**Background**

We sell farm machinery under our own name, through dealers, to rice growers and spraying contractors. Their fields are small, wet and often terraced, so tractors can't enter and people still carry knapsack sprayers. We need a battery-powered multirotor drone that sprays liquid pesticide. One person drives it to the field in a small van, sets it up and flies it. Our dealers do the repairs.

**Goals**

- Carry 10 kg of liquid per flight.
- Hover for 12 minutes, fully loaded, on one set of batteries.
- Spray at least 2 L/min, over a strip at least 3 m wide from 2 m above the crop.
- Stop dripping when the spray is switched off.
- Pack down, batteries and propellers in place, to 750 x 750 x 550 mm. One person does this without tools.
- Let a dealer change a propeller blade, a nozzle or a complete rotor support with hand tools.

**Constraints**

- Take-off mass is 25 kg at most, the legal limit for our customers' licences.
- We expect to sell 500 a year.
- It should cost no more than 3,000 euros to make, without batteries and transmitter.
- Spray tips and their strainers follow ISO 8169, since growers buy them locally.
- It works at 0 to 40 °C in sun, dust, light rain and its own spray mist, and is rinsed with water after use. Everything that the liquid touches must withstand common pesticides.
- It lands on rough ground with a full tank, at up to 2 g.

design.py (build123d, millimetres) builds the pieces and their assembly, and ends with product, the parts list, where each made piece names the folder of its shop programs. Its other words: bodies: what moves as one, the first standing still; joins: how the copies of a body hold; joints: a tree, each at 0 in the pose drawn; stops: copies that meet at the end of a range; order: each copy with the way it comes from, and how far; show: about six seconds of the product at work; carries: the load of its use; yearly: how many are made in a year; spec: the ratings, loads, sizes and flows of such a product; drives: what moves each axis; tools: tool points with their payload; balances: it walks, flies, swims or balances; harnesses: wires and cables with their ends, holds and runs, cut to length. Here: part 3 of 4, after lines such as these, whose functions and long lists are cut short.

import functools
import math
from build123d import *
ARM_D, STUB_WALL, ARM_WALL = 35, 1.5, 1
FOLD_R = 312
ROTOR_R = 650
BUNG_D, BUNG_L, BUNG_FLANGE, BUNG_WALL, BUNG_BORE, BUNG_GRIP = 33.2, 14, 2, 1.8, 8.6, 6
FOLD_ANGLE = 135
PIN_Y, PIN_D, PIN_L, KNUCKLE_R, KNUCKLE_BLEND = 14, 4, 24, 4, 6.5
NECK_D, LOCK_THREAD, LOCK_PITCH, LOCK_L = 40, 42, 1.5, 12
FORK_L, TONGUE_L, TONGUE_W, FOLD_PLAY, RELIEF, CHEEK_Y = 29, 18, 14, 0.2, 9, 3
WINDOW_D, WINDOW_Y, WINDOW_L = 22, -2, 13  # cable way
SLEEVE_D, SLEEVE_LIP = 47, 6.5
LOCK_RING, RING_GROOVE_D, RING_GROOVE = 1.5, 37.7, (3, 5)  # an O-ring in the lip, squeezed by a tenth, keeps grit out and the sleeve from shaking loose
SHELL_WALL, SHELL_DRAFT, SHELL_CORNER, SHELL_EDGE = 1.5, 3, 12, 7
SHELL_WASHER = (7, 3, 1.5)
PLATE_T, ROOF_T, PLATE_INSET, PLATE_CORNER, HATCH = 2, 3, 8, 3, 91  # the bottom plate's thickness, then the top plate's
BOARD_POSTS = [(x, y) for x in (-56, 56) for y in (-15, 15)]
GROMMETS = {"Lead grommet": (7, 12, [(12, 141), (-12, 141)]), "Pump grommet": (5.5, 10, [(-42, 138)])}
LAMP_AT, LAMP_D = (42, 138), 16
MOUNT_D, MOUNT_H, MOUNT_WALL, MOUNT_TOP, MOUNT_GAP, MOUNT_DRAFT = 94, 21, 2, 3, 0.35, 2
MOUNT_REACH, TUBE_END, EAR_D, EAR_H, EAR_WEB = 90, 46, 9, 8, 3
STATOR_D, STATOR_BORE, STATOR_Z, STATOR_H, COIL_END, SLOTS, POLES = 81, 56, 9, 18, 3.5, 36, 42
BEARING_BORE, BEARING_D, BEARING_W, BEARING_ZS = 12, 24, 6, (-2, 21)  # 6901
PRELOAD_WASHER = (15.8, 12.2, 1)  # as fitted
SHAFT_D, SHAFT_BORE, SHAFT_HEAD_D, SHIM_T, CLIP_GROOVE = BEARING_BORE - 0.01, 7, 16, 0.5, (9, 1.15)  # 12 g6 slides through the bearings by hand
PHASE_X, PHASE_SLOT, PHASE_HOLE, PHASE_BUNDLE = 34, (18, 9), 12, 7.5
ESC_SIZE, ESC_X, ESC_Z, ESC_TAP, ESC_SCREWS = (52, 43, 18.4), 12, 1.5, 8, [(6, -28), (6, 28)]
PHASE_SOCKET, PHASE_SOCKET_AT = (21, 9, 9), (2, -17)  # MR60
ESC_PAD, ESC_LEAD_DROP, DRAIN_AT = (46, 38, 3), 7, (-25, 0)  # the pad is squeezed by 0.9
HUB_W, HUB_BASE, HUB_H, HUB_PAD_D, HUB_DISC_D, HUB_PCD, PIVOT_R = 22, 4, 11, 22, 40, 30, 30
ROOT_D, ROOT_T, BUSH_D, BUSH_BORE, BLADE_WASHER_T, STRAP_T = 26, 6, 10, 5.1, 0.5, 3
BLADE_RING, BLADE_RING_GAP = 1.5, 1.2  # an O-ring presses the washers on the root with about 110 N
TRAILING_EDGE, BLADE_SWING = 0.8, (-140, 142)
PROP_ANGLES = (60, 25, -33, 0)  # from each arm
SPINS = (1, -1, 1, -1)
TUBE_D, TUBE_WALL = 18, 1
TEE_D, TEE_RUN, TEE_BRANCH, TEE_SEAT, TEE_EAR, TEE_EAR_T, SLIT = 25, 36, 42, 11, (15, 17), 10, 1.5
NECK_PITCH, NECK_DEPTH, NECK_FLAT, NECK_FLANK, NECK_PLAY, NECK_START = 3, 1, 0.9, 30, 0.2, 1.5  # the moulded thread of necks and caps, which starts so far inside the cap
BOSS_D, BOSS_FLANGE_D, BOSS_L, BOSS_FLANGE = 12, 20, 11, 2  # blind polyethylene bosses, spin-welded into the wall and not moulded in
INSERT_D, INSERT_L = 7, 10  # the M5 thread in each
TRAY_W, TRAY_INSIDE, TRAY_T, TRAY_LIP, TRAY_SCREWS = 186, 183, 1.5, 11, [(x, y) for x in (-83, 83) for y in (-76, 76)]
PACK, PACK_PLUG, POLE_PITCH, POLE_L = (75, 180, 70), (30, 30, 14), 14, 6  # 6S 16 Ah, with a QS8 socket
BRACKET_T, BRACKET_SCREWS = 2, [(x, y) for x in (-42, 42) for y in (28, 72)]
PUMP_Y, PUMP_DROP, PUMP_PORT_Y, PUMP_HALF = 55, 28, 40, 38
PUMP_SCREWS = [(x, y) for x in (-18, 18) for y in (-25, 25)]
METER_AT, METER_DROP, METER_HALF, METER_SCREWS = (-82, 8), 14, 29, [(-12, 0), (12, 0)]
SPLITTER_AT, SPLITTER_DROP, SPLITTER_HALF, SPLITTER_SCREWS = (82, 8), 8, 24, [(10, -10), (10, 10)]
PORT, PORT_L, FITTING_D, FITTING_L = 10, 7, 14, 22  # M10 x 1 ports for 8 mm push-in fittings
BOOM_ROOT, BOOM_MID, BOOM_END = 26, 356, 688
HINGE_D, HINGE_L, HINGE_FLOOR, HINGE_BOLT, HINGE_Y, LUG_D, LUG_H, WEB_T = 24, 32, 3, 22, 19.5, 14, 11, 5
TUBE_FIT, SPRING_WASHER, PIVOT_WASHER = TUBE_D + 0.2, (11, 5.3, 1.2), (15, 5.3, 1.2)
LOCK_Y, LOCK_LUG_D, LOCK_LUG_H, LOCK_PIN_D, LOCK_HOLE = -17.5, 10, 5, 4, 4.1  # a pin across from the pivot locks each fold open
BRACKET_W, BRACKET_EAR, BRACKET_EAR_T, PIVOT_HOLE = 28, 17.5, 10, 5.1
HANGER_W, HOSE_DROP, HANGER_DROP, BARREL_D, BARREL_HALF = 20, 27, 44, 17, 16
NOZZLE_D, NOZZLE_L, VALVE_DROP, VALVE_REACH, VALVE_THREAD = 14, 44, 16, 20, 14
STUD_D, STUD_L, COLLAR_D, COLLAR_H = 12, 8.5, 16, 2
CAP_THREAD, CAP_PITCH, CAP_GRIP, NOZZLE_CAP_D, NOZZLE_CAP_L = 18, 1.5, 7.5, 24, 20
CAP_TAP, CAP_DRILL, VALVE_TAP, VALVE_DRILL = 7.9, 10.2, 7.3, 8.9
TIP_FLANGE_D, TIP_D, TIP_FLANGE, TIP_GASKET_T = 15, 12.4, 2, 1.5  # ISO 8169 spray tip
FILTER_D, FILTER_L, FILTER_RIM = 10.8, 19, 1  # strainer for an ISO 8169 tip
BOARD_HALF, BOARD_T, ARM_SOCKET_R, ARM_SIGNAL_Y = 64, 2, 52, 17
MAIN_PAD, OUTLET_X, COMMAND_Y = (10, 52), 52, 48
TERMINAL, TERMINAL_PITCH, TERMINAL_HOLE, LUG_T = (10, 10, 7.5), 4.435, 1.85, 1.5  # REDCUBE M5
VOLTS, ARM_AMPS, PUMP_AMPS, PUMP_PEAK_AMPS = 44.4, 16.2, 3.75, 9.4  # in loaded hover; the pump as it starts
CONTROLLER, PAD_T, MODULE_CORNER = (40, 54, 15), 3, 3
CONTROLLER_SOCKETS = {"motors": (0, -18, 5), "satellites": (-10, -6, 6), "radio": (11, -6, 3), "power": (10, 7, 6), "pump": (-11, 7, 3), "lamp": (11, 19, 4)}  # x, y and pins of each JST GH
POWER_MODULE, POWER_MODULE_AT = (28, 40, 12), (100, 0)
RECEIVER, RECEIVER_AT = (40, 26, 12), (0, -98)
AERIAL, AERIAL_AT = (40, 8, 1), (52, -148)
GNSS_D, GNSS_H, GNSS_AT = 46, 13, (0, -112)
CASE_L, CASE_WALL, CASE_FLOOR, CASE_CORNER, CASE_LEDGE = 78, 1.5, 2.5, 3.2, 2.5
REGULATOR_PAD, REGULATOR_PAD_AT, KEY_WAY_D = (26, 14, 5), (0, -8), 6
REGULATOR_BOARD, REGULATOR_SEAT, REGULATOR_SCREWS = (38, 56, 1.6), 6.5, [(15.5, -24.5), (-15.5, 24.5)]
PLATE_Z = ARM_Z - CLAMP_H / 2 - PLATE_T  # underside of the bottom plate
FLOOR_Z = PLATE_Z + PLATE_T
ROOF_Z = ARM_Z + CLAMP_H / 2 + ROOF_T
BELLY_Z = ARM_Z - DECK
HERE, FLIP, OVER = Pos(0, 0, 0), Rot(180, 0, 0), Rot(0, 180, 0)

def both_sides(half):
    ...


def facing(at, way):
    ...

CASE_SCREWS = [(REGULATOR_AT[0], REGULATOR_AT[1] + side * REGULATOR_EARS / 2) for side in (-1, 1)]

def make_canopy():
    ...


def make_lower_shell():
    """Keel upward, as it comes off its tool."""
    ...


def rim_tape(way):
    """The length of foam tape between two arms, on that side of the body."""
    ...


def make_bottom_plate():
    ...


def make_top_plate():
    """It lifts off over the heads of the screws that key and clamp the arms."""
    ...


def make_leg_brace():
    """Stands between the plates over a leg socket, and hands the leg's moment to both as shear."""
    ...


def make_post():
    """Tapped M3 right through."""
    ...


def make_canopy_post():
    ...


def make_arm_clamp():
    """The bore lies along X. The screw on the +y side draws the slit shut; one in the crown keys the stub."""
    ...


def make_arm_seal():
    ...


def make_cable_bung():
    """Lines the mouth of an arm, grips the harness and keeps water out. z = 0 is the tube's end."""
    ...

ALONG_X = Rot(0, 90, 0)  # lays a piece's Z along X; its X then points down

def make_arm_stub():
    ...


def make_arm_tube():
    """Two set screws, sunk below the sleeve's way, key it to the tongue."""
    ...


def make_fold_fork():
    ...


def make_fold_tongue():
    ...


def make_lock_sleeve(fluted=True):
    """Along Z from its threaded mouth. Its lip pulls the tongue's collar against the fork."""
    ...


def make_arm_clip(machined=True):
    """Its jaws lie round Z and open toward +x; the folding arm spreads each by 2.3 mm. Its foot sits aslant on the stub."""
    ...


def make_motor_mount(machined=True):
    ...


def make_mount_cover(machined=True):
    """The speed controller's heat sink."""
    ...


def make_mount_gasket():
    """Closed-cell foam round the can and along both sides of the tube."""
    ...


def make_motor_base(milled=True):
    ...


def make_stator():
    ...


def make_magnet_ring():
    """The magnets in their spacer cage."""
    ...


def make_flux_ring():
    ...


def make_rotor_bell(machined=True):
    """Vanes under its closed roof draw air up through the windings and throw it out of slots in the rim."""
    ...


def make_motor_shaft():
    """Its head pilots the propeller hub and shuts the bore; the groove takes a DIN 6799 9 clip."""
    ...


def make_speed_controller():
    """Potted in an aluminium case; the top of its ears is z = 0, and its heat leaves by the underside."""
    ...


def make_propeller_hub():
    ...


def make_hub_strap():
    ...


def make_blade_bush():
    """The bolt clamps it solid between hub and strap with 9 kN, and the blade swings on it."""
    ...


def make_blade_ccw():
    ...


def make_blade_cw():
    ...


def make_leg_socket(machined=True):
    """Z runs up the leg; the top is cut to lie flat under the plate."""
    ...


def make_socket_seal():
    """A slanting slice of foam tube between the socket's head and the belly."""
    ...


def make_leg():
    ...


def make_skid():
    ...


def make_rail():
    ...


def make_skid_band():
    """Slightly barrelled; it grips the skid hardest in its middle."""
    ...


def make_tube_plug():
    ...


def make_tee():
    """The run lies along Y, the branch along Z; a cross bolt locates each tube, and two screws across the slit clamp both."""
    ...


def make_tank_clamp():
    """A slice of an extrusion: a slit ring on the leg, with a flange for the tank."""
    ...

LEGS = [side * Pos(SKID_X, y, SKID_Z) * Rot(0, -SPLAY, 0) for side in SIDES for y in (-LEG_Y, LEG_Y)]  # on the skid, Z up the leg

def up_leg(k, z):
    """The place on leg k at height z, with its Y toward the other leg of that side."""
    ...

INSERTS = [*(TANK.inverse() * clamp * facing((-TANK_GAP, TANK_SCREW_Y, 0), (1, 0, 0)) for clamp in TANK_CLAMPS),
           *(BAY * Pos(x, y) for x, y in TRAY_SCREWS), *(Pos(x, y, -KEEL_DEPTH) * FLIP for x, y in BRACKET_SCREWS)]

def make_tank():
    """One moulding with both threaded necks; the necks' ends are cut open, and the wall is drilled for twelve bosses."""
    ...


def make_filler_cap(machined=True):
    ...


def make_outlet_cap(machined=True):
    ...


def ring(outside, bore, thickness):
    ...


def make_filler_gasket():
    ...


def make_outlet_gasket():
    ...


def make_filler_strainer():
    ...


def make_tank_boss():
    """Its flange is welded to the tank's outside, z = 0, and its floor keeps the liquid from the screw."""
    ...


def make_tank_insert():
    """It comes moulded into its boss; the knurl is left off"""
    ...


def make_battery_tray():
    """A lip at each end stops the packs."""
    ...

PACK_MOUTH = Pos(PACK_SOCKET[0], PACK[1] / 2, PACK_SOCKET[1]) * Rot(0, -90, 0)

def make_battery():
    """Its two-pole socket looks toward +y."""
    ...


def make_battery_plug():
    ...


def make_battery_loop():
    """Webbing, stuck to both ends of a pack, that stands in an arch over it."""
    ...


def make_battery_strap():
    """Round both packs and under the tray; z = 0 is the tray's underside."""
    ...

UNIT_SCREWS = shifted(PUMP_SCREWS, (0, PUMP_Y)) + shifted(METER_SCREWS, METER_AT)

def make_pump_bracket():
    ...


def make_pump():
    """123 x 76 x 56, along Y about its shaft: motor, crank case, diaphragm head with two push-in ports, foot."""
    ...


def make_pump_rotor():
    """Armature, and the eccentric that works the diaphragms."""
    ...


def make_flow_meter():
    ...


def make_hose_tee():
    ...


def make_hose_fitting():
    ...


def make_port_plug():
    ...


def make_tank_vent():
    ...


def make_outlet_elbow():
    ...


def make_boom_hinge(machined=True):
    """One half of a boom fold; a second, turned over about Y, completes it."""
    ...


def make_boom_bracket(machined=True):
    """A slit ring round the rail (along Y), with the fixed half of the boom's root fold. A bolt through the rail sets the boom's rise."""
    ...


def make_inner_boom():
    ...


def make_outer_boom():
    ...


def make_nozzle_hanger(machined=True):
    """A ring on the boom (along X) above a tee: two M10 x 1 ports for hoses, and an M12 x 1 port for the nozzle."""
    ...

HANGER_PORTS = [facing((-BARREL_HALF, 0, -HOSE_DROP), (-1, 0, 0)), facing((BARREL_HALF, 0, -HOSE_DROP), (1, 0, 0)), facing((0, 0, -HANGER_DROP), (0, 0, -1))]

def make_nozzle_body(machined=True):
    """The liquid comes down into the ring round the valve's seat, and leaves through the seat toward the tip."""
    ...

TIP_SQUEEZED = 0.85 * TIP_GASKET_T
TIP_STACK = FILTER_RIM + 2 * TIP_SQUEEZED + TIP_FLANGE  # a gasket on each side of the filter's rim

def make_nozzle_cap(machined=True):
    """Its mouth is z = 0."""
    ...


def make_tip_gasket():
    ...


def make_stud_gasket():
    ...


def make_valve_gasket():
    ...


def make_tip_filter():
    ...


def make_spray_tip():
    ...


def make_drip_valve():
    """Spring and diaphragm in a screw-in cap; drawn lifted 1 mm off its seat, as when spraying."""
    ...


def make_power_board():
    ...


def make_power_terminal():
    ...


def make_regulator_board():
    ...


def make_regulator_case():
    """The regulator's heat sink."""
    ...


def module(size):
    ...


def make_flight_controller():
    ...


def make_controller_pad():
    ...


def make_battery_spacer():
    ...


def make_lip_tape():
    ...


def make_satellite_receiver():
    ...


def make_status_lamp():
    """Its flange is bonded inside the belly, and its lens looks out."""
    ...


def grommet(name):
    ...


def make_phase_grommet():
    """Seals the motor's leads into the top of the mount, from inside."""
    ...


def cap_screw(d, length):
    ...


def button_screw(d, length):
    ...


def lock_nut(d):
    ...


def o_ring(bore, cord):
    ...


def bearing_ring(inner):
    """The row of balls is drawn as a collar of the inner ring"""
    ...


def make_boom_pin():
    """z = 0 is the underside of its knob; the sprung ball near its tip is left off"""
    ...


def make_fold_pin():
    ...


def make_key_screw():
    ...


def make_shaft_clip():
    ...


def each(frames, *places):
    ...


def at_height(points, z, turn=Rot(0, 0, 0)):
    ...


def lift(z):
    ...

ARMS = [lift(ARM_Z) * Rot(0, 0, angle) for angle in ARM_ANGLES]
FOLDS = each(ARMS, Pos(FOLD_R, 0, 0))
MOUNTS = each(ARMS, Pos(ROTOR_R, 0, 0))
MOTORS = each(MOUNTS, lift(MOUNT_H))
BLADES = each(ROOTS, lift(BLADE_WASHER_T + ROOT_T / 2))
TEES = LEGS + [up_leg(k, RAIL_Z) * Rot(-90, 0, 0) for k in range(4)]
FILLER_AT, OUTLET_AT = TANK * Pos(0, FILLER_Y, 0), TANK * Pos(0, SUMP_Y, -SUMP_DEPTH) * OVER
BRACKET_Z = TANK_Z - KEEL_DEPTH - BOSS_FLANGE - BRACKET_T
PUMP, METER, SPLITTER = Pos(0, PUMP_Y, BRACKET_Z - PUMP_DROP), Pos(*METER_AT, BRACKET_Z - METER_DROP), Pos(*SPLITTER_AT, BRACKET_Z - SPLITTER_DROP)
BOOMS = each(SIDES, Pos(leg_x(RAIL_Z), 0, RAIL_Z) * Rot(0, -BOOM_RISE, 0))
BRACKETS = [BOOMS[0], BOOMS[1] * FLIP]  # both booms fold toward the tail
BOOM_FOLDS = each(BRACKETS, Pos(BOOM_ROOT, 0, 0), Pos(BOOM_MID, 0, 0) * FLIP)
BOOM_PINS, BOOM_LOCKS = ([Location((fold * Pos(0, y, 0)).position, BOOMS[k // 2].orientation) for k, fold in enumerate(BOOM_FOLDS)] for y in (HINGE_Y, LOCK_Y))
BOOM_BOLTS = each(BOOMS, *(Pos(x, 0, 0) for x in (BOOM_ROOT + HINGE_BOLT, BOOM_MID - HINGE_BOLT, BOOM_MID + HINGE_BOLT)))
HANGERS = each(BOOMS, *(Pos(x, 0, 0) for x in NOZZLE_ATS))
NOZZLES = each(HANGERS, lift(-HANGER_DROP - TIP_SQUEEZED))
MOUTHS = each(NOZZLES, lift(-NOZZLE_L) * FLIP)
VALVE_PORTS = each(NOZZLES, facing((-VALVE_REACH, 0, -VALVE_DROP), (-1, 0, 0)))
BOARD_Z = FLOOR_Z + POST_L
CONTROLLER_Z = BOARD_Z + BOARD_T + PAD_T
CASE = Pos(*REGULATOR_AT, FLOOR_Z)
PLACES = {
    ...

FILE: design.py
    "Unit screw": at_height(UNIT_SCREWS, BRACKET_Z + BRACKET_T),
    "Hose tee": [SPLITTER],
    "Hose tee screw": each([SPLITTER], *at_height(SPLITTER_SCREWS, SPLITTER_DROP + BRACKET_T)),
    "Hose tee nut": each([SPLITTER], *at_height(SPLITTER_SCREWS, -SPLITTER_DROP, FLIP)),
    "Boom bracket": BRACKETS,
    "Bracket screw": each(BOOMS, Pos(-BRACKET_EAR, 0, -BRACKET_EAR_T / 2) * FLIP),
    "Bracket nut": each(BOOMS, Pos(-BRACKET_EAR, 0, BRACKET_EAR_T / 2)),
    "Boom hinge": [half for root, mid in (BOOM_FOLDS[:2], BOOM_FOLDS[2:]) for half in (root * OVER, mid, mid * OVER)],
    "Boom pivot": each(BOOM_PINS, FLIP * lift(LUG_H + PIVOT_WASHER[2])),
    "Pivot washer": each(BOOM_PINS, FLIP * lift(LUG_H), lift(LUG_H)),
    "Boom washer": each(BOOM_PINS, lift(LUG_H + PIVOT_WASHER[2])),
    "Boom nut": each(BOOM_PINS, lift(LUG_H + PIVOT_WASHER[2] + SPRING_WASHER[2])),
    "Boom pin": each(BOOM_LOCKS, lift(LOCK_LUG_H)),
    "Inner boom": each(BOOMS, Pos(BOOM_ROOT + HINGE_FLOOR, 0, 0) * ALONG_X),
    "Outer boom": each(BOOMS, Pos(BOOM_MID + HINGE_FLOOR, 0, 0) * ALONG_X),
    "Hinge screw": each(BOOM_BOLTS, lift(HINGE_D / 2 + 0.5)),
    "Hinge nut": each(BOOM_BOLTS, FLIP * lift(HINGE_D / 2 + 0.5)),
    "Nozzle hanger": HANGERS,
    "Hanger screw": each(HANGERS, facing((0, -TEE_D / 2 - 0.2, 0), (0, -1, 0))),
    "Hanger nut": each(HANGERS, facing((0, TEE_D / 2 + 0.2, 0), (0, 1, 0))),
    "Hose fitting": [HANGERS[2 * k + nozzle] * HANGER_PORTS[port] for k in range(2) for nozzle, port in ((0, 0), (0, 1), (1, 0))],
    "Port plug": each(HANGERS[1::2], HANGER_PORTS[1]),
    "Stud gasket": NOZZLES,
    "Nozzle body": NOZZLES,
    "Valve gasket": VALVE_PORTS,
    "Drip valve": each(VALVE_PORTS, lift(TIP_SQUEEZED)),
    "Tip filter": each(MOUTHS, lift(TIP_SQUEEZED)),
    "Tip gasket": each(MOUTHS, HERE, lift(TIP_SQUEEZED + FILTER_RIM)),
    "Spray tip": each(MOUTHS, lift(TIP_STACK - TIP_FLANGE)),
    "Nozzle cap": each(MOUTHS, lift(-CAP_GRIP)),
    "Power board": [lift(BOARD_Z)],
    "Power terminal": at_height(both_sides([MAIN_PAD]), BOARD_Z + BOARD_T),
    "Terminal screw": at_height(both_sides([MAIN_PAD]), BOARD_Z + BOARD_T + TERMINAL[2] + LUG_T),
    "Board screw": at_height(BOARD_POSTS, BOARD_Z + BOARD_T),
    "Controller pad": [lift(BOARD_Z + BOARD_T)],
    "Flight controller": [lift(CONTROLLER_Z)],
    "Power module": at_height([POWER_MODULE_AT], FLOOR_Z),
    "Radio receiver": at_height([RECEIVER_AT], FLOOR_Z),
    "Aerial": [Pos(side * AERIAL_AT[0], AERIAL_AT[1], BELLY_Z + SHELL_WALL) * Rot(0, 0, side * 45) for side in (1, -1)],
    "Satellite receiver": at_height([GNSS_AT], ROOF_Z),
    "Status lamp": at_height([LAMP_AT], BELLY_Z + SHELL_WALL),
    "Regulator case": [CASE],
    "Case screw": at_height(CASE_SCREWS, FLOOR_Z + CASE_FLOOR),
    "Case nut": at_height(CASE_SCREWS, PLATE_Z, FLIP),
    "Regulator pad": [CASE * Pos(*REGULATOR_PAD_AT, CASE_FLOOR)],
    "Regulator board": [CASE * lift(REGULATOR_SEAT)],
    "Regulator screw": each([CASE], *at_height(REGULATOR_SCREWS, REGULATOR_SEAT + REGULATOR_BOARD[2])),
}


def placed(name, piece):
    return [place * piece for place in PLACES[name]]


if __name__ == "__main__":
    assembly = Compound(children=[
        *placed("Bottom plate", make_bottom_plate()),  # Bottom plate
        *placed("Top plate", make_top_plate()),  # Top plate
        *placed("Canopy", make_canopy()),  # Canopy
        *placed("Lower shell", make_lower_shell()),  # Lower shell
        *placed("Nose tape", rim_tape((0, -1, 0))),  # Nose tape
        *placed("Tail tape", rim_tape((0, 1, 0))),  # Tail tape
        *placed("Side tape", rim_tape((1, 0, 0))),  # Side tape
        *placed("Post", make_post()),  # Post
        *placed("Canopy post", make_canopy_post()),  # Canopy post
        *placed("Post screw", button_screw(3, 6)),  # Post screw
        *placed("Shell washer", ring(*SHELL_WASHER)),  # Shell washer
        *placed("Shell screw", button_screw(3, 6)),  # Shell screw
        *placed("Lead grommet", grommet("Lead grommet")),  # Lead grommet
        *placed("Pump grommet", grommet("Pump grommet")),  # Pump grommet
        *placed("Arm clamp", make_arm_clamp()),  # Arm clamp
        *placed("Plate screw", cap_screw(4, 8)),  # Plate screw
        *placed("Clamp screw", cap_screw(4, 30)),  # Clamp screw
        *placed("Arm seal", make_arm_seal()),  # Arm seal
        *placed("Arm stub", make_arm_stub()),  # Arm stub
        *placed("Fold fork", make_fold_fork()),  # Fold fork
        *placed("Fold tongue", make_fold_tongue()),  # Fold tongue
        *placed("Fold pin", make_fold_pin()),  # Fold pin
        *placed("Arm tube", make_arm_tube()),  # Arm tube
        *placed("Cable bung", make_cable_bung()),  # Cable bung
        *placed("Arm key", button_screw(3, 5)),  # Arm key
        *placed("Tube screw", button_screw(3, 5)),  # Tube screw
        *placed("Key screw", make_key_screw()),  # Key screw
        *placed("Sleeve ring", o_ring(ARM_D, LOCK_RING)),  # Sleeve ring
        *placed("Lock sleeve", make_lock_sleeve()),  # Lock sleeve
        *placed("Arm clip", make_arm_clip()),  # Arm clip
        *placed("Clip screw", button_screw(3, 5)),  # Clip screw
        *placed("Motor mount", make_motor_mount()),  # Motor mount
        *placed("Mount cover", make_mount_cover()),  # Mount cover
        *placed("Mount gasket", make_mount_gasket()),  # Mount gasket
        *placed("Phase grommet", make_phase_grommet()),  # Phase grommet
        *placed("Mount screw", cap_screw(3, 16)),  # Mount screw
        *placed("Speed controller", make_speed_controller()),  # Speed controller
        *placed("Heat pad", module(ESC_PAD)),  # Heat pad
        *placed("Controller screw", button_screw(3, 8)),  # Controller screw
        *placed("Motor screw", cap_screw(4, 10)),  # Motor screw
        *placed("Motor base", make_motor_base()),  # Motor base
        *placed("Stator", make_stator()),  # Stator
        *placed("Bearing outer ring", bearing_ring(inner=False)),  # Bearing outer ring
        *placed("Bearing inner ring", bearing_ring(inner=True)),  # Bearing inner ring
        *placed("Preload washer", ring(*PRELOAD_WASHER)),  # Preload washer
        *placed("Motor shaft", make_motor_shaft()),  # Motor shaft
        *placed("Shaft shim", ring(15.6, BEARING_BORE + 0.1, SHIM_T)),  # Shaft shim
        *placed("Shaft clip", make_shaft_clip()),  # Shaft clip
        *placed("Rotor bell", make_rotor_bell()),  # Rotor bell
        *placed("Flux ring", make_flux_ring()),  # Flux ring
        *placed("Magnet ring", make_magnet_ring()),  # Magnet ring
        *placed("Propeller hub", make_propeller_hub()),  # Propeller hub
        *placed("Hub screw", cap_screw(3, 10)),  # Hub screw
        *placed("Blade bush", make_blade_bush()),  # Blade bush
        *placed("Blade washer", ring(HUB_PAD_D, BUSH_D, BLADE_WASHER_T)),  # Blade washer
        *placed("Blade ring", o_ring(BUSH_D, BLADE_RING)),  # Blade ring
        *placed("Blade CCW", make_blade_ccw()),  # Blade CCW
        *placed("Blade CW", make_blade_cw()),  # Blade CW
        *placed("Hub strap", make_hub_strap()),  # Hub strap
        *placed("Blade bolt", cap_screw(5, 20)),  # Blade bolt
        *placed("Leg socket", make_leg_socket()),  # Leg socket
        *placed("Socket screw", cap_screw(3, 8)),  # Socket screw
        *placed("Socket seal", make_socket_seal()),  # Socket seal
        *placed("Leg brace", make_leg_brace()),  # Leg brace
        *placed("Brace screw", cap_screw(3, 50)),  # Brace screw
        *placed("Leg", make_leg()),  # Leg
        *placed("Leg bolt", cap_screw(4, 30)),  # Leg bolt
        *placed("Leg nut", lock_nut(4)),  # Leg nut
        *placed("Tee", make_tee()),  # Tee
        *placed("Tee screw", cap_screw(3, 16)),  # Tee screw
        *placed("Tee nut", lock_nut(3)),  # Tee nut
        *placed("Cross bolt", cap_screw(3, 30)),  # Cross bolt
        *placed("Cross nut", lock_nut(3)),  # Cross nut
        *placed("Rail", make_rail()),  # Rail
        *placed("Skid", make_skid()),  # Skid

        *placed("Skid band", make_skid_band()),  # Skid band
        *placed("Tube plug", make_tube_plug()),  # Tube plug
        *placed("Tank clamp", make_tank_clamp()),  # Tank clamp
        *placed("Tank clamp screw", cap_screw(4, 10)),  # Tank clamp screw
        *placed("Tank clamp key", button_screw(3, 5)),  # Tank clamp key
        *placed("Tank", make_tank()),  # Tank
        *placed("Tank boss", make_tank_boss()),  # Tank boss
        *placed("Tank insert", make_tank_insert()),  # Tank insert
        *placed("Tank screw", button_screw(5, 10)),  # Tank screw
        *placed("Filler strainer", make_filler_strainer()),  # Filler strainer
        *placed("Filler gasket", make_filler_gasket()),  # Filler gasket
        *placed("Filler cap", make_filler_cap()),  # Filler cap
        *placed("Tank vent", make_tank_vent()),  # Tank vent
        *placed("Outlet gasket", make_outlet_gasket()),  # Outlet gasket
        *placed("Outlet cap", make_outlet_cap()),  # Outlet cap
        *placed("Outlet elbow", make_outlet_elbow()),  # Outlet elbow
        *placed("Battery tray", make_battery_tray()),  # Battery tray
        *placed("Lip tape", make_lip_tape()),  # Lip tape
        *placed("Battery", make_battery()),  # Battery
        *placed("Battery loop", make_battery_loop()),  # Battery loop
        *placed("Battery plug", make_battery_plug()),  # Battery plug
        *placed("Battery spacer", make_battery_spacer()),  # Battery spacer
        *placed("Battery strap", make_battery_strap()),  # Battery strap
        *placed("Pump bracket", make_pump_bracket()),  # Pump bracket
        *placed("Pump", make_pump()),  # Pump
        *placed("Pump rotor", make_pump_rotor()),  # Pump rotor
        *placed("Flow meter", make_flow_meter()),  # Flow meter
        *placed("Unit screw", button_screw(3, 8)),  # Unit screw
        *placed("Hose tee", make_hose_tee()),  # Hose tee
        *placed("Hose tee screw", cap_screw(3, 25)),  # Hose tee screw
        *placed("Hose tee nut", lock_nut(3)),  # Hose tee nut
        *placed("Boom bracket", make_boom_bracket()),  # Boom bracket
        *placed("Bracket screw", cap_screw(4, 16)),  # Bracket screw
        *placed("Bracket nut", lock_nut(4)),  # Bracket nut
        *placed("Boom hinge", make_boom_hinge()),  # Boom hinge
        *placed("Boom pivot", cap_screw(5, 35)),  # Boom pivot
        *placed("Pivot washer", ring(*PIVOT_WASHER)),  # Pivot washer
        *placed("Boom washer", ring(*SPRING_WASHER)),  # Boom washer
        *placed("Boom nut", lock_nut(5)),  # Boom nut
        *placed("Boom pin", make_boom_pin()),  # Boom pin
        *placed("Inner boom", make_inner_boom()),  # Inner boom
        *placed("Outer boom", make_outer_boom()),  # Outer boom
        *placed("Hinge screw", cap_screw(3, 30)),  # Hinge screw
        *placed("Hinge nut", lock_nut(3)),  # Hinge nut
        *placed("Nozzle hanger", make_nozzle_hanger()),  # Nozzle hanger
        *placed("Hanger screw", cap_screw(3, 30)),  # Hanger screw
        *placed("Hanger nut", lock_nut(3)),  # Hanger nut
        *placed("Hose fitting", make_hose_fitting()),  # Hose fitting
        *placed("Port plug", make_port_plug()),  # Port plug
        *placed("Stud gasket", make_stud_gasket()),  # Stud gasket
        *placed("Nozzle body", make_nozzle_body()),  # Nozzle body
        *placed("Valve gasket", make_valve_gasket()),  # Valve gasket
        *placed("Drip valve", make_drip_valve()),  # Drip valve
        *placed("Tip filter", make_tip_filter()),  # Tip filter
        *placed("Tip gasket", make_tip_gasket()),  # Tip gasket
        *placed("Spray tip", make_spray_tip()),  # Spray tip
        *placed("Nozzle cap", make_nozzle_cap()),  # Nozzle cap
        *placed("Power board", make_power_board()),  # Power board
        *placed("Power terminal", make_power_terminal()),  # Power terminal
        *placed("Terminal screw", button_screw(5, 8)),  # Terminal screw
        *placed("Board screw", button_screw(3, 5)),  # Board screw
        *placed("Controller pad", make_controller_pad()),  # Controller pad
        *placed("Flight controller", make_flight_controller()),  # Flight controller
        *placed("Power module", module(POWER_MODULE)),  # Power module
        *placed("Radio receiver", module(RECEIVER)),  # Radio receiver
        *placed("Aerial", module(AERIAL)),  # Aerial
        *placed("Satellite receiver", make_satellite_receiver()),  # Satellite receiver
        *placed("Status lamp", make_status_lamp()),  # Status lamp
        *placed("Regulator case", make_regulator_case()),  # Regulator case
        *placed("Case screw", cap_screw(3, 10)),  # Case screw
        *placed("Case nut", lock_nut(3)),  # Case nut
        *placed("Regulator pad", module(REGULATOR_PAD)),  # Regulator pad
        *placed("Regulator board", make_regulator_board()),  # Regulator board
        *placed("Regulator screw", cap_screw(2, 6)),  # Regulator screw
    ])


# ---------------------------------------------------------------- the product
def copies(name, *numbers):
    return [f"{name}-{n + 1}" for n in numbers or range(len(PLACES[name]))]


def share(k, units, *names):
    """The copies that belong to the k-th of so many like units."""
    return [copy for name in names for count in [len(PLACES[name]) // units] for copy in copies(name)[k * count:(k + 1) * count]]


def point(place, *at):
    return [round(v, 3) for v in (place * Pos(*(at or (0, 0, 0)))).position]


def heading(place, *way):
    return [round(v, 6) + 0 for v in ((place * Pos(*way)).position - place.position).normalized()]


def place_of(copy):
    name, _, number = copy.rpartition("-")
    return PLACES[name][int(number) - 1]


def put(names, way=(0, 0, 1), travel=40):
    """Steps for copies that come in along that way of their own; like copies that come the same way share a step."""
    steps = {}
    for copy in names:
        steps.setdefault((copy.rpartition("-")[0], *heading(place_of(copy), *way)), []).append(copy)
    return [{"put": group, "from": key[1:], "travel": travel} for key, group in steps.items()]


def unit(name, steps, way, travel, **screwed):
    return [{"group": name, "steps": steps}, {"put": ["@" + name], "from": way, "travel": travel, **screwed}]


def thread(male, d, pitch, start, end):
    return {"male": male, "d": d, "pitch": pitch, "from": list(start), "to": list(end)}


def axial(male, d, pitch, start, end):
    return thread(male, d, pitch, (0, 0, start), (0, 0, end))


def made(material, finish, *names, **more):
    return {name: {"folder": name.lower().replace(" ", "_"), "material": material, "finish": finish, **more} for name in names}


def standard(size, *names, material="stainless steel 304"):
    return {name: {"bought": size, "material": material, "finish": "stainless steel"} for name in names}


def locked(size, *names):
    return standard(f"{size} with locking patch", *names)


def bought(what, grams, finish="black plastic", **more):
    return {"bought": what, "grams": grams, "finish": finish, **more}


ALLOY, PLATE_ALLOY, CAST_ALLOY, NYLON, FILLED_PP, FKM = "aluminium 6061-T6", "aluminium 7075-T6", "aluminium A380", "PA6-GF30", "PP-GF30", "rubber FKM"
BLACK, MATT, WEBBING = "#202124 anodised", "black plastic", "#d8d8d2 fabric"
PORT_STUD = [axial(True, PORT, 1, 0, -PORT_L)]
MOTOR_NAME = "frameless outrunner motor 8118, 36 slots, 42 poles, 100 rpm/V, 48 V 860 W (3 kW peak), varnished"
PUMP_NAME = "diaphragm pump with DC motor 12 V 45 W, 4.5 L/min, built-in bypass valve that opens at 0.35 MPa, 8 mm push-in ports"
BOSS_NAME = "blind HDPE spin-weld boss for a 12 mm hole, with a stainless M5 insert"
PIECES = {
    **made(PLATE_ALLOY, BLACK, "Top plate", "Bottom plate"),
    **made(ALLOY, BLACK, "Arm tube", "Inner boom", "Outer boom"),
    **made("aluminium 5052-H32", BLACK, "Battery tray"),
    **made("ASA", "#1f4bc4 plastic", "Canopy", "Lower shell"),
    **made(ALLOY, BLACK, "Post", "Canopy post", "Arm clamp", "Arm stub", "Fold tongue", "Motor base", "Rotor bell", "Propeller hub", "Hub strap", "Leg socket", "Leg brace", "Leg", "Rail", "Pump bracket", "Regulator case"),
    **made(ALLOY, BLACK, "Fold fork", threads=[thread(True, LOCK_THREAD, LOCK_PITCH, (LOCK_L - FORK_L, 0, 0), (-FORK_L, 0, 0))]),
    **made(ALLOY, BLACK, "Lock sleeve", threads=[axial(False, LOCK_THREAD, LOCK_PITCH, 0, LOCK_L + 1)]),
    **made(ALLOY, "aluminium", "Skid"),
    **made("aluminium 6063-T6", BLACK, "Tank clamp"),
    **made(CAST_ALLOY, "black paint", "Motor mount", "Mount cover"),
    **made("mild steel S235", "black paint", "Flux ring"),
    **made("stainless steel 303", "stainless steel", "Motor shaft", "Blade bush"),
    **made(NYLON, MATT, "Tee", "Boom bracket", "Boom hinge"),
    **made(NYLON, "#3a3c40 plastic", "Blade CCW", "Blade CW"),
    **made("TPU", "black rubber", "Arm clip"),  # a hard grade, 74 Shore D
    **made("FR4", MATT, "Power board"),
    **made("FR4", "green plastic", "Regulator board"),
    **made("rubber EPDM", "black rubber", "Arm seal", "Tube plug", "Cable bung", "Skid band"),
    **made(FKM, "black rubber", "Filler gasket", "Outlet gasket", "Stud gasket", "Valve gasket", "Tip gasket"),
    **made("foam", "dark grey foam", "Controller pad", "Battery spacer", "Mount gasket", "Socket seal"),  # closed-cell EPDM
    **made("HDPE", "#e4e4cf plastic", "Tank"),
    **made("PP", MATT, "Filler cap", "Outlet cap"),
    **made(FILLED_PP, MATT, "Nozzle hanger", threads=[axial(False, STUD_D, 1, -HANGER_DROP, PORT_L + 2 - HANGER_DROP)]),
    **made(FILLED_PP, MATT, "Nozzle body", threads=[axial(True, STUD_D, 1, STUD_L, 1.5), axial(True, CAP_THREAD, CAP_PITCH, -NOZZLE_L, 9 - NOZZLE_L)]),
    **made("PP", "#17935a plastic", "Nozzle cap", threads=[axial(False, CAP_THREAD, CAP_PITCH, 0, CAP_TAP)]),
    **locked("ISO7380 M3x5", "Board screw", "Tube screw", "Arm key", "Tank clamp key", "Clip screw"),
    **locked("ISO7380 M3x6", "Post screw", "Shell screw"),
    **locked("ISO7380 M3x8", "Unit screw", "Controller screw"),
    **locked("ISO4762 M3x8", "Socket screw"),
    **locked("ISO4762 M3x10", "Hub screw", "Case screw"),
    **locked("ISO4762 M3x16", "Mount screw", "Tee screw"),
    **standard("ISO4762 M3x25", "Hose tee screw"),
    **standard("ISO4762 M3x30", "Hinge screw", "Hanger screw", "Cross bolt"),
    **locked("ISO4762 M3x50", "Brace screw"),
    **locked("ISO4762 M4x8", "Plate screw"),
    **locked("ISO4762 M4x10", "Motor screw", "Tank clamp screw"),
    **standard("ISO4762 M4x16", "Bracket screw"),
    **standard("ISO4762 M4x30", "Leg bolt"),
    **locked("ISO4762 M4x30", "Clamp screw"),
    **locked("ISO7380 M5x8", "Terminal screw"),
    **locked("ISO7380 M5x10", "Tank screw"),
    "Blade bolt": {"bought": "ISO4762 M5x20 class 12.9, zinc flake, with locking patch", "finish": "zinc steel"},  # tightened to 7 N m
    **standard("ISO4762 M5x35", "Boom pivot"),
    **standard("ISO10511 M3", "Tee nut", "Hose tee nut", "Hinge nut", "Hanger nut", "Case nut", "Cross nut"),
    **standard("ISO10511 M4", "Leg nut", "Bracket nut"),
    **standard("ISO7040 M5", "Boom nut"),
    **locked("ISO4026 M3x5", "Key screw"),
    **locked("ISO4762 M2x6", "Regulator screw"),
    **standard(f"ISO2338 {PIN_D}x{PIN_L}", "Fold pin"),
    **standard("DIN6799 9", "Shaft clip"),
    **standard("BEARING 6901 2RS, sealed, C3 clearance", "Bearing outer ring", "Bearing inner ring", material="stainless steel 420"),
    "Sleeve ring": {"bought": f"ORING {ARM_D}x{LOCK_RING}", "material": "rubber EPDM", "finish": "black rubber"},
    "Blade ring": {"bought": f"ORING {BUSH_D}x{BLADE_RING}", "material": "rubber EPDM", "finish": "black rubber"},
    "Boom washer": bought("conical spring washer 5.3 x 11 x 1.2, set to 1,600 N", 0.7, "stainless steel", material="stainless spring steel 301"),  # 2 N m of friction keeps a boom folded; drawn flat
    "Pivot washer": bought("large washer 5.3 x 15 x 1.2", 1.5, "stainless steel", material="stainless steel 304"),
    "Boom pin": bought("ball detent pin 4 x 10 with knob", 4, "stainless steel", material="stainless steel 304"),
    "Preload washer": bought("wave spring washer 12.2 x 15.8, free height 2, 40 N at 1", 0.2, "stainless steel", material="stainless spring steel 301"),  # drawn flat
    "Shaft shim": bought("shim ring 12 x 15.6 x 0.5", 0.3, "stainless steel", material="stainless steel 304"),
    "Blade washer": bought("PTFE washer 10 x 22 x 0.5", 0.4, "white plastic", material="PTFE"),
    "Stator": bought(MOTOR_NAME, 215, "copper"),
    "Magnet ring": bought(MOTOR_NAME, 62, "steel"),
    "Speed controller": bought("brushless speed controller 12S 50 V 80 A, potted, with supply leads and an MR60 phase socket", 100),
    "Heat pad": bought("soft self-adhesive thermal gap pad 46 x 38 x 3, 3 W/mK", 12, "grey rubber", material="silicone"),
    "Regulator pad": bought("self-adhesive thermal gap pad 26 x 14 x 5", 4, "grey rubber", material="silicone"),
    "Battery": bought("lithium polymer battery 6S 22.2 V 16 Ah with protection board, thermistor and a two-pole QS8 socket", 2100),
    "Battery loop": bought("self-adhesive webbing carrying loop 20 x 310", 6, WEBBING, material="fabric"),
    "Battery plug": bought("polarised two-pole anti-spark plug QS8-S, 110 A", 18),
    "Power terminal": bought("solder-in power terminal M5, 100 A", 4, "steel", material="brass C360", threads=[axial(False, 5, 0.8, TERMINAL[2], 0)]),
    "Battery strap": bought("hook-and-loop strap 20 x 520", 12, WEBBING, material="fabric"),
    "Pump": bought(PUMP_NAME, 298, threads=[thread(False, 3, 0.5, (x, y, PUMP_DROP), (x, y, PUMP_DROP - 8)) for x, y in PUMP_SCREWS]),
    "Pump rotor": bought(PUMP_NAME, 90, "steel"),
    "Flow meter": bought("Hall-effect flow sensor 5 V, 0.3 to 6 L/min, 8 mm push-in ports", 30, "white plastic", threads=[thread(False, 3, 0.5, (x, y, METER_DROP), (x, y, METER_DROP - 8)) for x, y in METER_SCREWS]),
    "Hose tee": bought("push-in tee for 8 mm hose, with fixing holes", 14),
    "Hose fitting": bought("push-in fitting M10x1 for 8 mm hose, with its seal", 6, threads=PORT_STUD),
    "Outlet elbow": bought("push-in swivel elbow M10x1 for 8 mm hose, with its seal", 12, threads=PORT_STUD),
    "Port plug": bought("blanking plug M10x1, with its seal", 1.5, threads=PORT_STUD),
    "Tank vent": bought("two-way breather valve M10x1, opens inward at 5 mbar and outward at 20 mbar, with its seal", 2, threads=PORT_STUD),
    "Tank boss": bought(BOSS_NAME, 1.4, "#e4e4cf plastic", material="HDPE"),
    "Tank insert": bought(BOSS_NAME, 1.5, "stainless steel", material="stainless steel 304", threads=[axial(False, 5, 0.8, BOSS_FLANGE, BOSS_FLANGE - INSERT_L)]),
    "Filler strainer": bought("basket strainer 71 x 32, stainless mesh", 14, "stainless steel", material="stainless steel 304"),
    "Drip valve": bought("diaphragm anti-drip check valve M14x1, opens at 0.7 bar", 6, threads=[axial(True, VALVE_THREAD, 1, 0, -PORT_L)]),
    "Tip filter": bought("nozzle strainer 100 mesh", 1, "stainless steel", material="stainless steel 304"),
    "Spray tip": bought("flat fan spray tip 110-015", 1.5, "#17935a plastic", material="acetal (POM)"),
    "Shell washer": bought("EPDM sealing washer 3 x 7 x 1.5", 0.06, "black rubber", material="rubber EPDM"),
    "Phase grommet": bought("push-in cable bush, bore 7.5, for a 12 mm hole", 0.5, "black rubber", material="rubber EPDM"),
    **{name: bought(f"sealing grommet, bore {bore}, for a {hole} mm hole in 1.5 mm sheet", hole / 20, "black rubber", material="rubber EPDM") for name, (bore, hole, _) in GROMMETS.items()},
    **dict.fromkeys(("Nose tape", "Tail tape", "Side tape"), bought("self-adhesive closed-cell foam tape 4 x 1.5, off the roll", 0.3, "dark grey foam", material="foam")),
    "Lip tape": bought("self-adhesive closed-cell foam tape 8 x 1.5, off the roll", 0.3, "dark grey foam", material="foam"),
    "Aerial": bought("self-adhesive 2.4 GHz printed dipole aerial 40 x 8, with coax lead", 1),
    "Flight controller": bought("flight controller 5 V with gyros, accelerometers and barometer", 55, "dark grey paint"),
    "Power module": bought("power module 12S 50 V to 5 V 3 A with voltage sensing", 30),
    "Radio receiver": bought("2.4 GHz diversity radio receiver 5 V, S.BUS, two U.FL sockets", 12),
    "Satellite receiver": bought("GNSS receiver with compass, 5 V", 35),
    "Status lamp": bought("status LED module 5 V 0.5 W", 10, "white plastic"),
}

BODIES, JOINTS, JOINS, STOPS, DRIVES = {"frame": []}, [], [], [], []
BLADE_COPIES = [f"Blade {'CCW' if SPINS[k // 2] > 0 else 'CW'}-{k // 4 * 2 + k % 2 + 1}" for k in range(8)]
# Stowed: propellers across their arms, blades laid back along them
STOWED = {joint: angle for n, turn in enumerate(PROP_ANGLES, 1) for joint, angle in ((f"rotor {n}", 90 - turn), (f"blade {n}a", 90), (f"blade {n}b", -90))}
UNLOCKED = ROTOR_R - MOUNT_REACH - 0.15 - FOLD_R - TONGUE_L - SLEEVE_LIP  # the sleeve, off its thread and back at the motor mount
for k, (fold, motor) in enumerate(zip(FOLDS, MOTORS)):
    n, own = k + 1, functools.partial(share, k, 4)
    arm, sleeve, rotor = f"arm {n}", f"sleeve {n}", f"rotor {n}"
    BODIES[arm] = own("Fold tongue", "Arm tube", "Motor mount", "Mount cover", "Mount screw", "Speed controller", "Controller screw", "Motor screw", "Motor base", "Stator", "Bearing outer ring", "Key screw", "Heat pad", "Mount gasket", "Phase grommet")
    BODIES[arm] += own("Cable bung")[1:] + copies("Arm key", 4 + k)
    BODIES[sleeve] = own("Lock sleeve", "Sleeve ring")
    BODIES[rotor] = own("Rotor bell", "Motor shaft", "Bearing inner ring", "Shaft shim", "Shaft clip", "Flux ring", "Magnet ring", "Propeller hub", "Hub screw", "Blade bush", "Blade washer", "Blade ring", "Hub strap", "Blade bolt", "Preload washer")
    JOINTS += [
        {"name": f"fold {n}", "type": "hinge", "on": "frame", "moves": arm, "at": point(fold, 0, PIN_Y, 0), "axis": [0, 0, 1], "range": [0, FOLD_ANGLE], "after": {sleeve + ".slide": UNLOCKED, **STOWED}, "holds_by": own("Arm clip", "Arm tube")},
        # The sleeve is a nut on the fork's M42 thread for its first eight turns, and then slides free
        {"name": sleeve, "type": "turn-slide", "on": arm, "moves": sleeve, "at": point(fold), "axis": heading(fold, 1, 0, 0), "range": [0, UNLOCKED], "holds_by": own("Lock sleeve", "Fold fork")},
        {"name": rotor, "type": "hinge", "on": arm, "moves": rotor, "at": point(motor), "axis": [0, 0, 1]},
    ]
    for j, letter in enumerate("ab"):
        name, copy = f"blade {n}{letter}", BLADE_COPIES[2 * k + j]
        BODIES[name] = [copy]
        JOINTS.append({"name": name, "type": "hinge", "on": rotor, "moves": name, "at": point(BLADES[2 * k + j]), "axis": [0, 0, 1], "range": sorted(SPINS[k] * end for end in BLADE_SWING), "holds_by": [own("Blade washer")[2 * j + 1], copy]})
    STOPS += [{"joint": f"fold {n}", "at": angle, "between": own("Fold tongue", "Fold fork")} for angle in (0, FOLD_ANGLE)]
    STOPS += [{"joint": sleeve + ".slide", "at": at, "between": own("Lock sleeve", name)} for at, name in ((0, "Fold tongue"), (UNLOCKED, "Motor mount"))]
    DRIVES.append({"joint": rotor, "by": own("Stator", "Magnet ring"), "rated": 3.0, "peak": 6.6, "speed": 3280 * 6, "brake": False})
    JOINS += [[*own(a, b), how] for a, b, how in (
        ("Fold fork", "Arm stub", "glue"), ("Fold tongue", "Arm tube", "glue"), ("Fold pin", "Fold fork", "press"), ("Arm seal", "Arm stub", "press"), ("Mount gasket", "Mount cover", "glue"), ("Heat pad", "Speed controller", "glue"),
        ("Motor mount", "Arm tube", "clamp"), ("Mount cover", "Arm tube", "clamp"), ("Stator", "Motor base", "glue"), ("Phase grommet", "Motor mount", "press"),
        ("Motor shaft", "Rotor bell", "press"), ("Flux ring", "Rotor bell", "glue"), ("Magnet ring", "Flux ring", "glue"))]
    JOINS += [[clamp, *own("Arm stub"), "clamp"] for clamp in own("Arm clamp")]
    JOINS += [[race, *own("Motor base"), how] for race in own("Bearing outer ring") for how in ("press", "glue")]  # anaerobic retaining compound holds the rings when the aluminium is hot
    JOINS += [[bung, mouth, "press"] for bung, mouth in zip(own("Cable bung"), own("Arm stub", "Arm tube"))]

NOZZLE_PIECES = ("Nozzle hanger", "Hanger screw", "Hanger nut", "Stud gasket", "Nozzle body", "Valve gasket", "Drip valve", "Tip filter", "Tip gasket", "Spray tip", "Nozzle cap")
PIN_LIFT = LOCK_LUG_H + 4  # out of the lower eye
for k, side in enumerate(("left", "right")):
    own = functools.partial(share, k, 2)
    inner, outer, halves = f"{side} inner boom", f"{side} outer boom", own("Boom bracket", "Boom hinge")
    threes = [own(name) for name in ("Boom hinge", "Hinge screw", "Hinge nut", "Hose fitting")]
    BODIES[inner] = own("Inner boom") + [copy for three in threes for copy in three[:2]] + share(2 * k, 4, *NOZZLE_PIECES) + share(2 * k + 1, 4, "Boom pivot", "Pivot washer", "Boom washer", "Boom nut")
    BODIES[outer] = own("Outer boom", "Port plug") + [three[2] for three in threes] + share(2 * k + 1, 4, *NOZZLE_PIECES) + copies("Tube plug", 4 + k)
    for j, (name, on, moves, angle) in enumerate(((f"{side} boom root", "frame", inner, 90), (f"{side} boom middle", inner, outer, 180))):
        pair, pin, axis = halves[2 * j:2 * j + 2], f"{name} pin", heading(BOOM_FOLDS[2 * k + j], 0, 0, 1)
        BODIES[pin] = copies("Boom pin", 2 * k + j)
        JOINTS.append({"name": name, "type": "hinge", "on": on, "moves": moves, "at": point(BOOM_PINS[2 * k + j]), "axis": axis, "range": [0, angle], "holds_by": pair,
                       "after": {pin: PIN_LIFT} | ({f"{side} boom root pin": PIN_LIFT, f"{side} boom root": 90} if j else {})})
        JOINTS.append({"name": pin, "type": "slide", "on": on if axis[2] > 0 else moves, "moves": pin, "at": point(BOOM_LOCKS[2 * k + j]), "axis": heading(BOOMS[k], 0, 0, 1), "range": [0, PIN_LIFT], "comes_out": True})
        STOPS += [{"joint": name, "at": end, "between": pair} for end in (0, angle)]
    JOINS += [[*own("Boom bracket", "Rail"), "clamp"], [*copies("Tube plug", 4 + k), *own("Outer boom"), "press"]]

BODIES["pump rotor"] = ["Pump rotor-1"]
JOINTS.append({"name": "pump", "type": "hinge", "on": "frame", "moves": "pump rotor", "at": point(PUMP), "axis": [0, 1, 0]})
DRIVES.append({"joint": "pump", "by": ["Pump-1", "Pump rotor-1"], "rated": 0.1, "peak": 0.25, "speed": 3000 * 6, "brake": False})
for k in range(4):
    leg, skid, rail = f"Leg-{k + 1}", f"Skid-{k // 2 + 1}", f"Rail-{k // 2 + 1}"
    JOINS += [[f"Tee-{k + 1}", leg, "clamp"], [f"Tee-{k + 1}", skid, "clamp"], [f"Tee-{k + 5}", leg, "clamp"], [f"Tee-{k + 5}", rail, "clamp"], [f"Tank clamp-{k + 1}", leg, "clamp"],
              [f"Tube plug-{k + 1}", skid, "press"]]
JOINS += [[band, skid, "press"] for k, skid in enumerate(copies("Skid")) for band in share(k, 2, "Skid band")]
JOINS += [[boss, "Tank-1", "weld"] for boss in copies("Tank boss")]  # spun in by a router until flange and wall melt together
JOINS += [[seal, socket, "press"] for seal, socket in zip(copies("Socket seal"), copies("Leg socket"))]
JOINS += [[terminal, "Power board-1", "solder"] for terminal in copies("Power terminal")]
RIM_TAPES = share(0, 1, "Nose tape", "Tail tape", "Side tape")
TRAY_PADS = copies("Battery spacer", 1, 2) + copies("Lip tape")
TAPED = {"Regulator pad-1": "Regulator case-1", "Controller pad-1": "Power board-1", "Flight controller-1": "Controller pad-1", "Satellite receiver-1": "Top plate-1", "Battery spacer-1": "Battery-2",
         **dict(zip(copies("Battery loop"), copies("Battery"))),
         **dict.fromkeys(TRAY_PADS, "Battery tray-1"), **dict.fromkeys(("Power module-1", "Radio receiver-1"), "Bottom plate-1"), **dict.fromkeys(("Status lamp-1", *copies("Aerial"), *RIM_TAPES), "Lower shell-1")}
JOINS += [[a, b, "glue"] for a, b in TAPED.items()]  # double-sided tape
JOINS += [[strap, pack, "tie"] for strap in copies("Battery strap") for pack in copies("Battery")]  # closed by hook and loop

BELOW, AHEAD, BEHIND = (0, 0, -1), (1, 0, 0), (-1, 0, 0)


def body_steps():
    posts, screws, up = copies("Post"), copies("Post screw"), (0, 0, 1)
    power = [{"put": ["Power board-1"]}, *put(copies("Power terminal"))]
    belly = [{"put": ["Lower shell-1"]}, *put(share(0, 1, *GROMMETS, "Status lamp", "Aerial") + RIM_TAPES)]
    return [{"put": ["Bottom plate-1"]}, *put(copies("Arm clamp") + copies("Plate screw")[:16] + posts + screws[:8]),
            *put(share(0, 1, "Regulator case", "Case screw", "Case nut", "Regulator pad", "Regulator board", "Regulator screw")), *unit("power board", power, up, 40),
            *put(share(0, 1, "Board screw", "Controller pad", "Flight controller", "Power module", "Radio receiver")), *unit("belly", belly, BELOW, 90),
            *put(share(0, 2, "Shell washer", "Shell screw") + copies("Terminal screw")), *put(copies("Leg socket"), BELOW), *put(copies("Socket screw")), *put(copies("Socket seal"), BELOW, 60)]


def cross_bolts(*numbers):
    return copies("Cross bolt", *numbers) + copies("Cross nut", *numbers)


def gear_steps(k):
    """One side's legs, rail and skid, built flat on the bench."""
    own, a, b = functools.partial(share, k, 2), 2 * k, 2 * k + 1
    steps = [{"put": own("Rail")}, *put(own("Boom bracket"), (0, 1, 0), 90), *put(cross_bolts(2 * len(TEES) + k) + own("Bracket screw", "Bracket nut")), *put(copies("Tee", a + 4, b + 4), BELOW), *put(own("Leg"), travel=160),
             {"put": own("Tank clamp"), "from": heading(LEGS[a], 0, 0, 1), "travel": 180}, *put(own("Tank clamp key", "Tank clamp screw")), *put(copies("Tee", a, b), BELOW), *put(own("Skid"), travel=400),
             *put([copy for tee in (a, b, a + 4, b + 4) for copy in cross_bolts(2 * tee, 2 * tee + 1) + share(tee, 8, "Tee screw", "Tee nut")]), *put(own("Skid band"), travel=130), *put(copies("Tube plug", a, b))]
    return [*unit(f"gear {k + 1}", steps, heading(LEGS[a], *BELOW), 60), *put(own("Leg bolt", "Leg nut"))]


def tank_steps():
    screws = copies("Tank screw")
    pump = [{"put": ["Pump bracket-1"]}, {"put": ["Pump-1", "Pump rotor-1"], "from": BELOW, "travel": 40}, *put(["Flow meter-1", "Hose tee-1"], BELOW), *put(share(0, 1, "Unit screw", "Hose tee screw", "Hose tee nut"))]
    caps = {name: [{"put": [f"{name} cap-1"]}, *put([f"{name} gasket-1"], BELOW)] for name in ("Filler", "Outlet")}
    bosses = [{"put": share(k, len(INSERTS), "Tank boss", "Tank insert"), "from": heading(place, 0, 0, 1), "travel": 20} for k, place in enumerate(INSERTS)]
    steps = [{"put": ["Tank-1"]}, *bosses, *put(["Filler strainer-1"]), *unit("outlet cap", caps["Outlet"], BELOW, 24, lead=NECK_PITCH, at=point(OUTLET_AT)),
             *unit("filler cap", caps["Filler"], (0, 0, 1), 24, lead=NECK_PITCH, at=point(FILLER_AT)), *put(share(0, 1, "Outlet elbow", "Tank vent", "Battery tray") + screws[4:8] + TRAY_PADS),
             *unit("pump", pump, BELOW, 60), *put(screws[8:])]
    return [*unit("tank", steps, (0, -1, 0), 420), *put(screws[:4])]


def arm_steps(k):
    own, n, outward = functools.partial(share, k, 4), k + 1, heading(ARMS[k], *AHEAD)
    sleeve = [{"put": own("Lock sleeve")}, *put(own("Sleeve ring"))]
    arm = [{"put": own("Fold fork")}, *put(own("Fold tongue"), AHEAD), *put(own("Fold pin", "Arm tube")), *put(own("Arm stub"), BELOW), *put(own("Tube screw", "Key screw")), *unit(f"sleeve {n}", sleeve, outward, 340),
           *put(own("Arm clip"), AHEAD), *put(own("Clip screw")), *put(own("Arm seal"), BELOW, 110), *put(own("Cable bung"), BELOW)]
    rotor = [{"put": own("Rotor bell")}, *put(own("Motor shaft"), travel=60), *put(own("Flux ring", "Magnet ring"), BELOW)]
    bearings = [{"put": list(rings), "from": way, "travel": 30} for *rings, way in zip(own("Bearing outer ring"), own("Bearing inner ring"), (BELOW, (0, 0, 1)))]
    motor = [{"put": own("Motor base")}, *bearings, *put(own("Stator")), *put(own("Preload washer"), BELOW), *unit(f"bell {n}", rotor, (0, 0, 1), 60), *put(own("Shaft shim")), *put(own("Shaft clip"), BEHIND, 60),
             *put(own("Motor mount", "Phase grommet"), BELOW), *put(own("Motor screw")), *put(own("Speed controller"), BELOW), *put(own("Controller screw")), *put(own("Heat pad"), BELOW)]
    cover = [{"put": own("Mount cover")}, *put(own("Mount gasket"))]
    return [*unit(f"arm {n}", arm, outward, 110), *put(copies("Arm key", k) + own("Clamp screw")), *unit(f"motor {n}", motor, (0, 0, 1), 60), *put(copies("Arm key", 4 + k)),
            *unit(f"cover {n}", cover, BELOW, 40), *put(own("Mount screw"))]


def closing_steps():
    deck = [{"put": ["Top plate-1"]}, *put(copies("Canopy post") + copies("Post screw")[8:])]
    return [*put(copies("Leg brace")), *unit("top plate", deck, (0, 0, 1), 70), *put(copies("Plate screw")[16:] + share(0, 1, "Brace screw", "Satellite receiver")),
            *put(["Canopy-1"], travel=100), *put(share(1, 2, "Shell washer", "Shell screw"))]


def boom_steps(k):
    own = functools.partial(share, k, 2)
    halves, fittings, steps = own("Boom hinge"), own("Hose fitting", "Port plug"), []
    for j, name in enumerate(("Inner boom", "Outer boom")):
        of = functools.partial(share, 2 * k + j, 4)
        nozzle = [{"put": of("Nozzle hanger")}, *put(of("Stud gasket", "Nozzle body"), BELOW), *put(fittings[2 * j:2 * j + 2] + of("Valve gasket", "Drip valve") + of("Tip gasket")[:1] + of("Tip filter")),
                  *put(of("Tip gasket")[1:] + of("Spray tip", "Nozzle cap"))]
        ends = slice(2 * j, 2 * j + 2)
        section = [{"put": own(name)}, *unit(f"nozzle {2 * k + j + 1}", nozzle, heading(BOOMS[k], *AHEAD), 260), *put(of("Hanger screw", "Hanger nut")), *put(halves[ends], AHEAD),
                   *put(own("Hinge screw")[ends] + own("Hinge nut")[ends] + copies("Tube plug", 4 + k) * j)]
        steps += [*unit(f"boom {2 * k + j + 1}", section, heading(BOOMS[k], *AHEAD), 60), *put(of("Pivot washer", "Boom pivot", "Boom washer", "Boom nut", "Boom pin"))]
    return steps


def propeller_steps():
    washers = copies("Blade washer")
    return [*put(share(0, 1, "Propeller hub", "Hub screw", "Blade bush") + washers[::2] + BLADE_COPIES), *put(washers[1::2] + share(0, 1, "Blade ring", "Hub strap", "Blade bolt"))]


ORDER = [*body_steps(), *gear_steps(0), *gear_steps(1), *tank_steps(), *(step for k in range(4) for step in arm_steps(k)), *closing_steps(), *boom_steps(0), *boom_steps(1), *propeller_steps(),
         {"group": "packs", "steps": [{"put": ["Battery-2"]}, *put(["Battery spacer-1"]), *put(["Battery-1"], AHEAD), *put(copies("Battery loop"), travel=70)]},
         {"put": ["@packs"], "path": [(0, 0, TRAY_LIP - TRAY_T - 1), (0, 280, 0)]},
         {"put": copies("Battery strap"), "in_place": "threaded"}, *put(copies("Battery plug"), (0, 1, 0), 20)]


# ---------------------------------------------------------------- wiring and hoses
# Rails: 44.4 V from two 6S packs in series, 66 A in loaded hover and 240 A for seconds, by one polarised plug a pack and AWG6 leads to two bolted lugs on the power board.
#   From there an XT60 to each speed controller (16.2 A, peak 60 A), which feeds its motor through an MR60 and needs no encoder;
#   3 A fused to the power module, which gives 5 V 3 A to the flight controller, and through it to radio, satellite receiver and lamp;
#   5 A fused to the pump regulator, whose 12 V 10 A feed the pump (3.75 A, peak 9.4 A), and which gives 5 V to the flow meter.
# The charge left is judged by the packs' voltage alone. Two aerials in the nose of the lower shell, at right angles, feed the radio.
# The flight controller sends servo pulses to the speed controllers, by way of the power board, and to the regulator.
# There is no stop button or brake: the drives stop when the pilot disarms or the pulses fail, and the anti-spark plugs cut the supply.
def end(copy, by, at, out, row=AHEAD, **more):
    """A terminal, given in the coordinates of its piece."""
    place = place_of(copy)
    return {"on": copy, "by": by, "at": point(place, *at), "out": heading(place, *out), "row": heading(place, *row), **more}


def socket(name):
    x, y, pins = CONTROLLER_SOCKETS[name]
    return end("Flight controller-1", f"JST GH {pins}", (x, y, CONTROLLER[2]), ABOVE, keyed="each socket is labelled")


def board(name, ref):
    return {"board": f"{name} board-1", "ref": ref}


def straight(a, b, size, cores, amps=0.05):
    """Pin for pin; cores: net and colour of each in turn, with - for an empty pin."""
    return [[net, f"{a}.{pin}", f"{b}.{pin}", f"{size} {colour}", amps] for pin, core in enumerate(cores.split(", "), 1) if core != "-" for net, colour in [core.split()]]


def lead(name, after, a, b, way, *wires):
    return {"name": name, "after": after, "ends": {"a": a, "b": b}, "runs": [["a", *way, "b"]], "wires": straight("a", "b", *wires)}


def hose(name, after, a, b, *way):
    return {"name": name, "after": after, "ends": {"a": a, "b": b}, "runs": [["a", *way, "b"]], "cables": [{"kind": "PU hose 8x6 yellow", "d": 8, "from": "a", "to": "b"}]}


def arm_harness(k):
    """A bung grips it at each end of the arm, so that the slack for the fold stays between them."""
    n, arm, esc = k + 1, ARMS[k], f"Speed controller-{k + 1}"
    grip = BUNG_L - BUNG_WALL + BUNG_GRIP / 2
    arch = point(arm, ARM_SOCKET_R + 2, 0, 33), point(arm, HATCH - 13, 0, 35), point(arm, HATCH - 7, 0, 2)  # the power leads are bent to stand clear of the top plate's edge
    return {"name": f"Arm {n}", "after": f"@motor {n}",
            "ends": {"power": board("Power", f"J{n + 2}") | THREADED, "signal": board("Power", f"J{n + 6}") | THREADED, "esc": end(esc, "lead", (ESC_X - ESC_SIZE[0] / 2, 0, -ESC_LEAD_DROP), BEHIND, ASIDE, pitch=5)},
            "holds": {name: {"by": bung, "at": point(place_of(bung), 0, 0, grip), "along": heading(arm, *AHEAD)} for name, bung in zip(("root", "tip"), share(k, 4, "Cable bung"))},
            "runs": [{"via": ["power", 94, *arch, "root"], "cover": "twisted", "dressed": True}, ["signal", 85, "root"],
                     {"via": ["root", 510, point(arm, FOLD_R, WINDOW_Y, 0), "tip"], "cover": "braid"}, ["tip", 54, "esc"]],
            "wires": [*straight("power", "esc", "AWG12 silicone", "GND black, VBAT red", ARM_AMPS), [f"M{n}", "signal.1", "esc.3", "AWG26 silicone white", 0.01], ["GND", "signal.2", "esc.4", "AWG26 silicone black", 0.01]]}


def phase_leads(n):
    """Long enough to be plugged in before the speed controller goes into the mount."""
    (x, y), mount = PHASE_SOCKET_AT, MOUNTS[n - 1]
    ends = end(f"Speed controller-{n}", "MR60", (x, y + PHASE_SOCKET[1] / 2, PHASE_SOCKET[2] / 2), ASIDE, **THREADED), end(f"Stator-{n}", "lead", (PHASE_X, 0, -COIL_END), BELOW, ASIDE, pitch=4.5)
    bush = {"by": f"Phase grommet-{n}", "at": point(mount, PHASE_X, 0, MOUNT_H - MOUNT_TOP / 2), "along": ABOVE}
    way = [90, point(mount, 8, 20, 7), point(mount, 27, 20, 7), "bush", 7]
    return lead(f"Phases {n}", f"Motor screw-{4 * n}", *ends, way, "AWG14 silicone", f"U{n} black, V{n} blue, W{n} orange", 24.7) | {"holds": {"bush": bush}}


def through(copy):
    return {"by": copy, "at": point(place_of(copy), 0, 0, SHELL_WALL / 2), "along": BELOW}


def aerial_lead(n, side):
    radio = end("Radio receiver-1", "U.FL", (side * 14, -8, RECEIVER[2]), ABOVE, exit=ACROSS, keyed="either aerial may take either socket")
    return {"name": f"Aerial {n}", "after": "@belly", "ends": {"a": radio, "b": end(f"Aerial-{n}", "lead", (0, 0, AERIAL[2]), ABOVE)},
            "runs": [["a", 76, "b"]], "cables": [{"kind": "coax", "d": 1.13, "from": "a", "to": "b"}]}


def leg_tie(z):
    return {"tie": "Leg-3", "at": point(up_leg(2, z), 0, -TUBE_D / 2 - 3, 0), "along": heading(LEGS[2], *BELOW)}


def mouth(k):
    return end(f"Hose fitting-{k}", "fitting", (0, 0, FITTING_L), ABOVE)


def port(copy, way, reach, centre=(0, 0, 0)):
    return end(copy, "fitting", Vector(centre) + Vector(way) * reach, way, ABOVE)


ABOVE, ASIDE, ACROSS = (0, 0, 1), (0, 1, 0), (0, -1, 0)
HOVER_AMPS, ARCH = 66, ROOF_Z + 5
SIGNAL = "AWG28 silicone"
ANTI_SPARK = {"amps": 110, "mm2": 16, "keyed": "one polarised housing for both poles; either pack may take either plug"}  # QS8-S, 8 mm bullets
THREADED = {"fitted_in_place": True}
SAGS = (20, 45)
HARNESSES = [
    *map(arm_harness, range(4)),
    *map(phase_leads, range(1, 5)),
    {"name": "Battery leads", "after": "@belly",
     "ends": {**{pole: end(terminal, "ring M5", (0, 0, TERMINAL[2]), ASIDE, ABOVE, **THREADED) for pole, terminal in zip(("plus", "minus"), copies("Power terminal"))},
              **{f"pack{n}": end(f"Battery-{n}", "bullet", point(PACK_MOUTH, 0, PACK_PLUG[1] - POLE_L, 0), ASIDE, ABOVE, pitch=POLE_PITCH, drawn=f"Battery plug-{n}", after="Battery plug-1", **ANTI_SPARK) for n in (1, 2)}},
     "holds": {"red": through("Lead grommet-1"), "black": through("Lead grommet-2")},
     "runs": [["plus", 100, "red", 130, "pack1"], ["pack1", 130, "pack2"], ["minus", 100, "black", 130, "pack2"]],
     "wires": [["VBAT", "plus.1", "pack1.2", "AWG6 silicone red", HOVER_AMPS], ["GND", "minus.1", "pack2.1", "AWG6 silicone black", HOVER_AMPS], ["SERIES", "pack1.1", "pack2.2", "AWG6 silicone red", HOVER_AMPS]]},
    aerial_lead(1, 1),
    aerial_lead(2, -1),

    lead("Module supply", "@belly", board("Power", "J12"), end("Power module-1", "lead", (-6, -8, POWER_MODULE[2]), ABOVE, ASIDE, pitch=3), [62], "AWG20 silicone", "GND black, VPMU red", 0.4),
    lead("Controller supply", "@belly", socket("power"), end("Power module-1", "lead", (-6, 12, POWER_MODULE[2]), ABOVE), [120, [45, 12, ARCH]], "AWG26 silicone", "+5V red, +5V red, -, VOLTS yellow, GND black, GND black", 0.6),
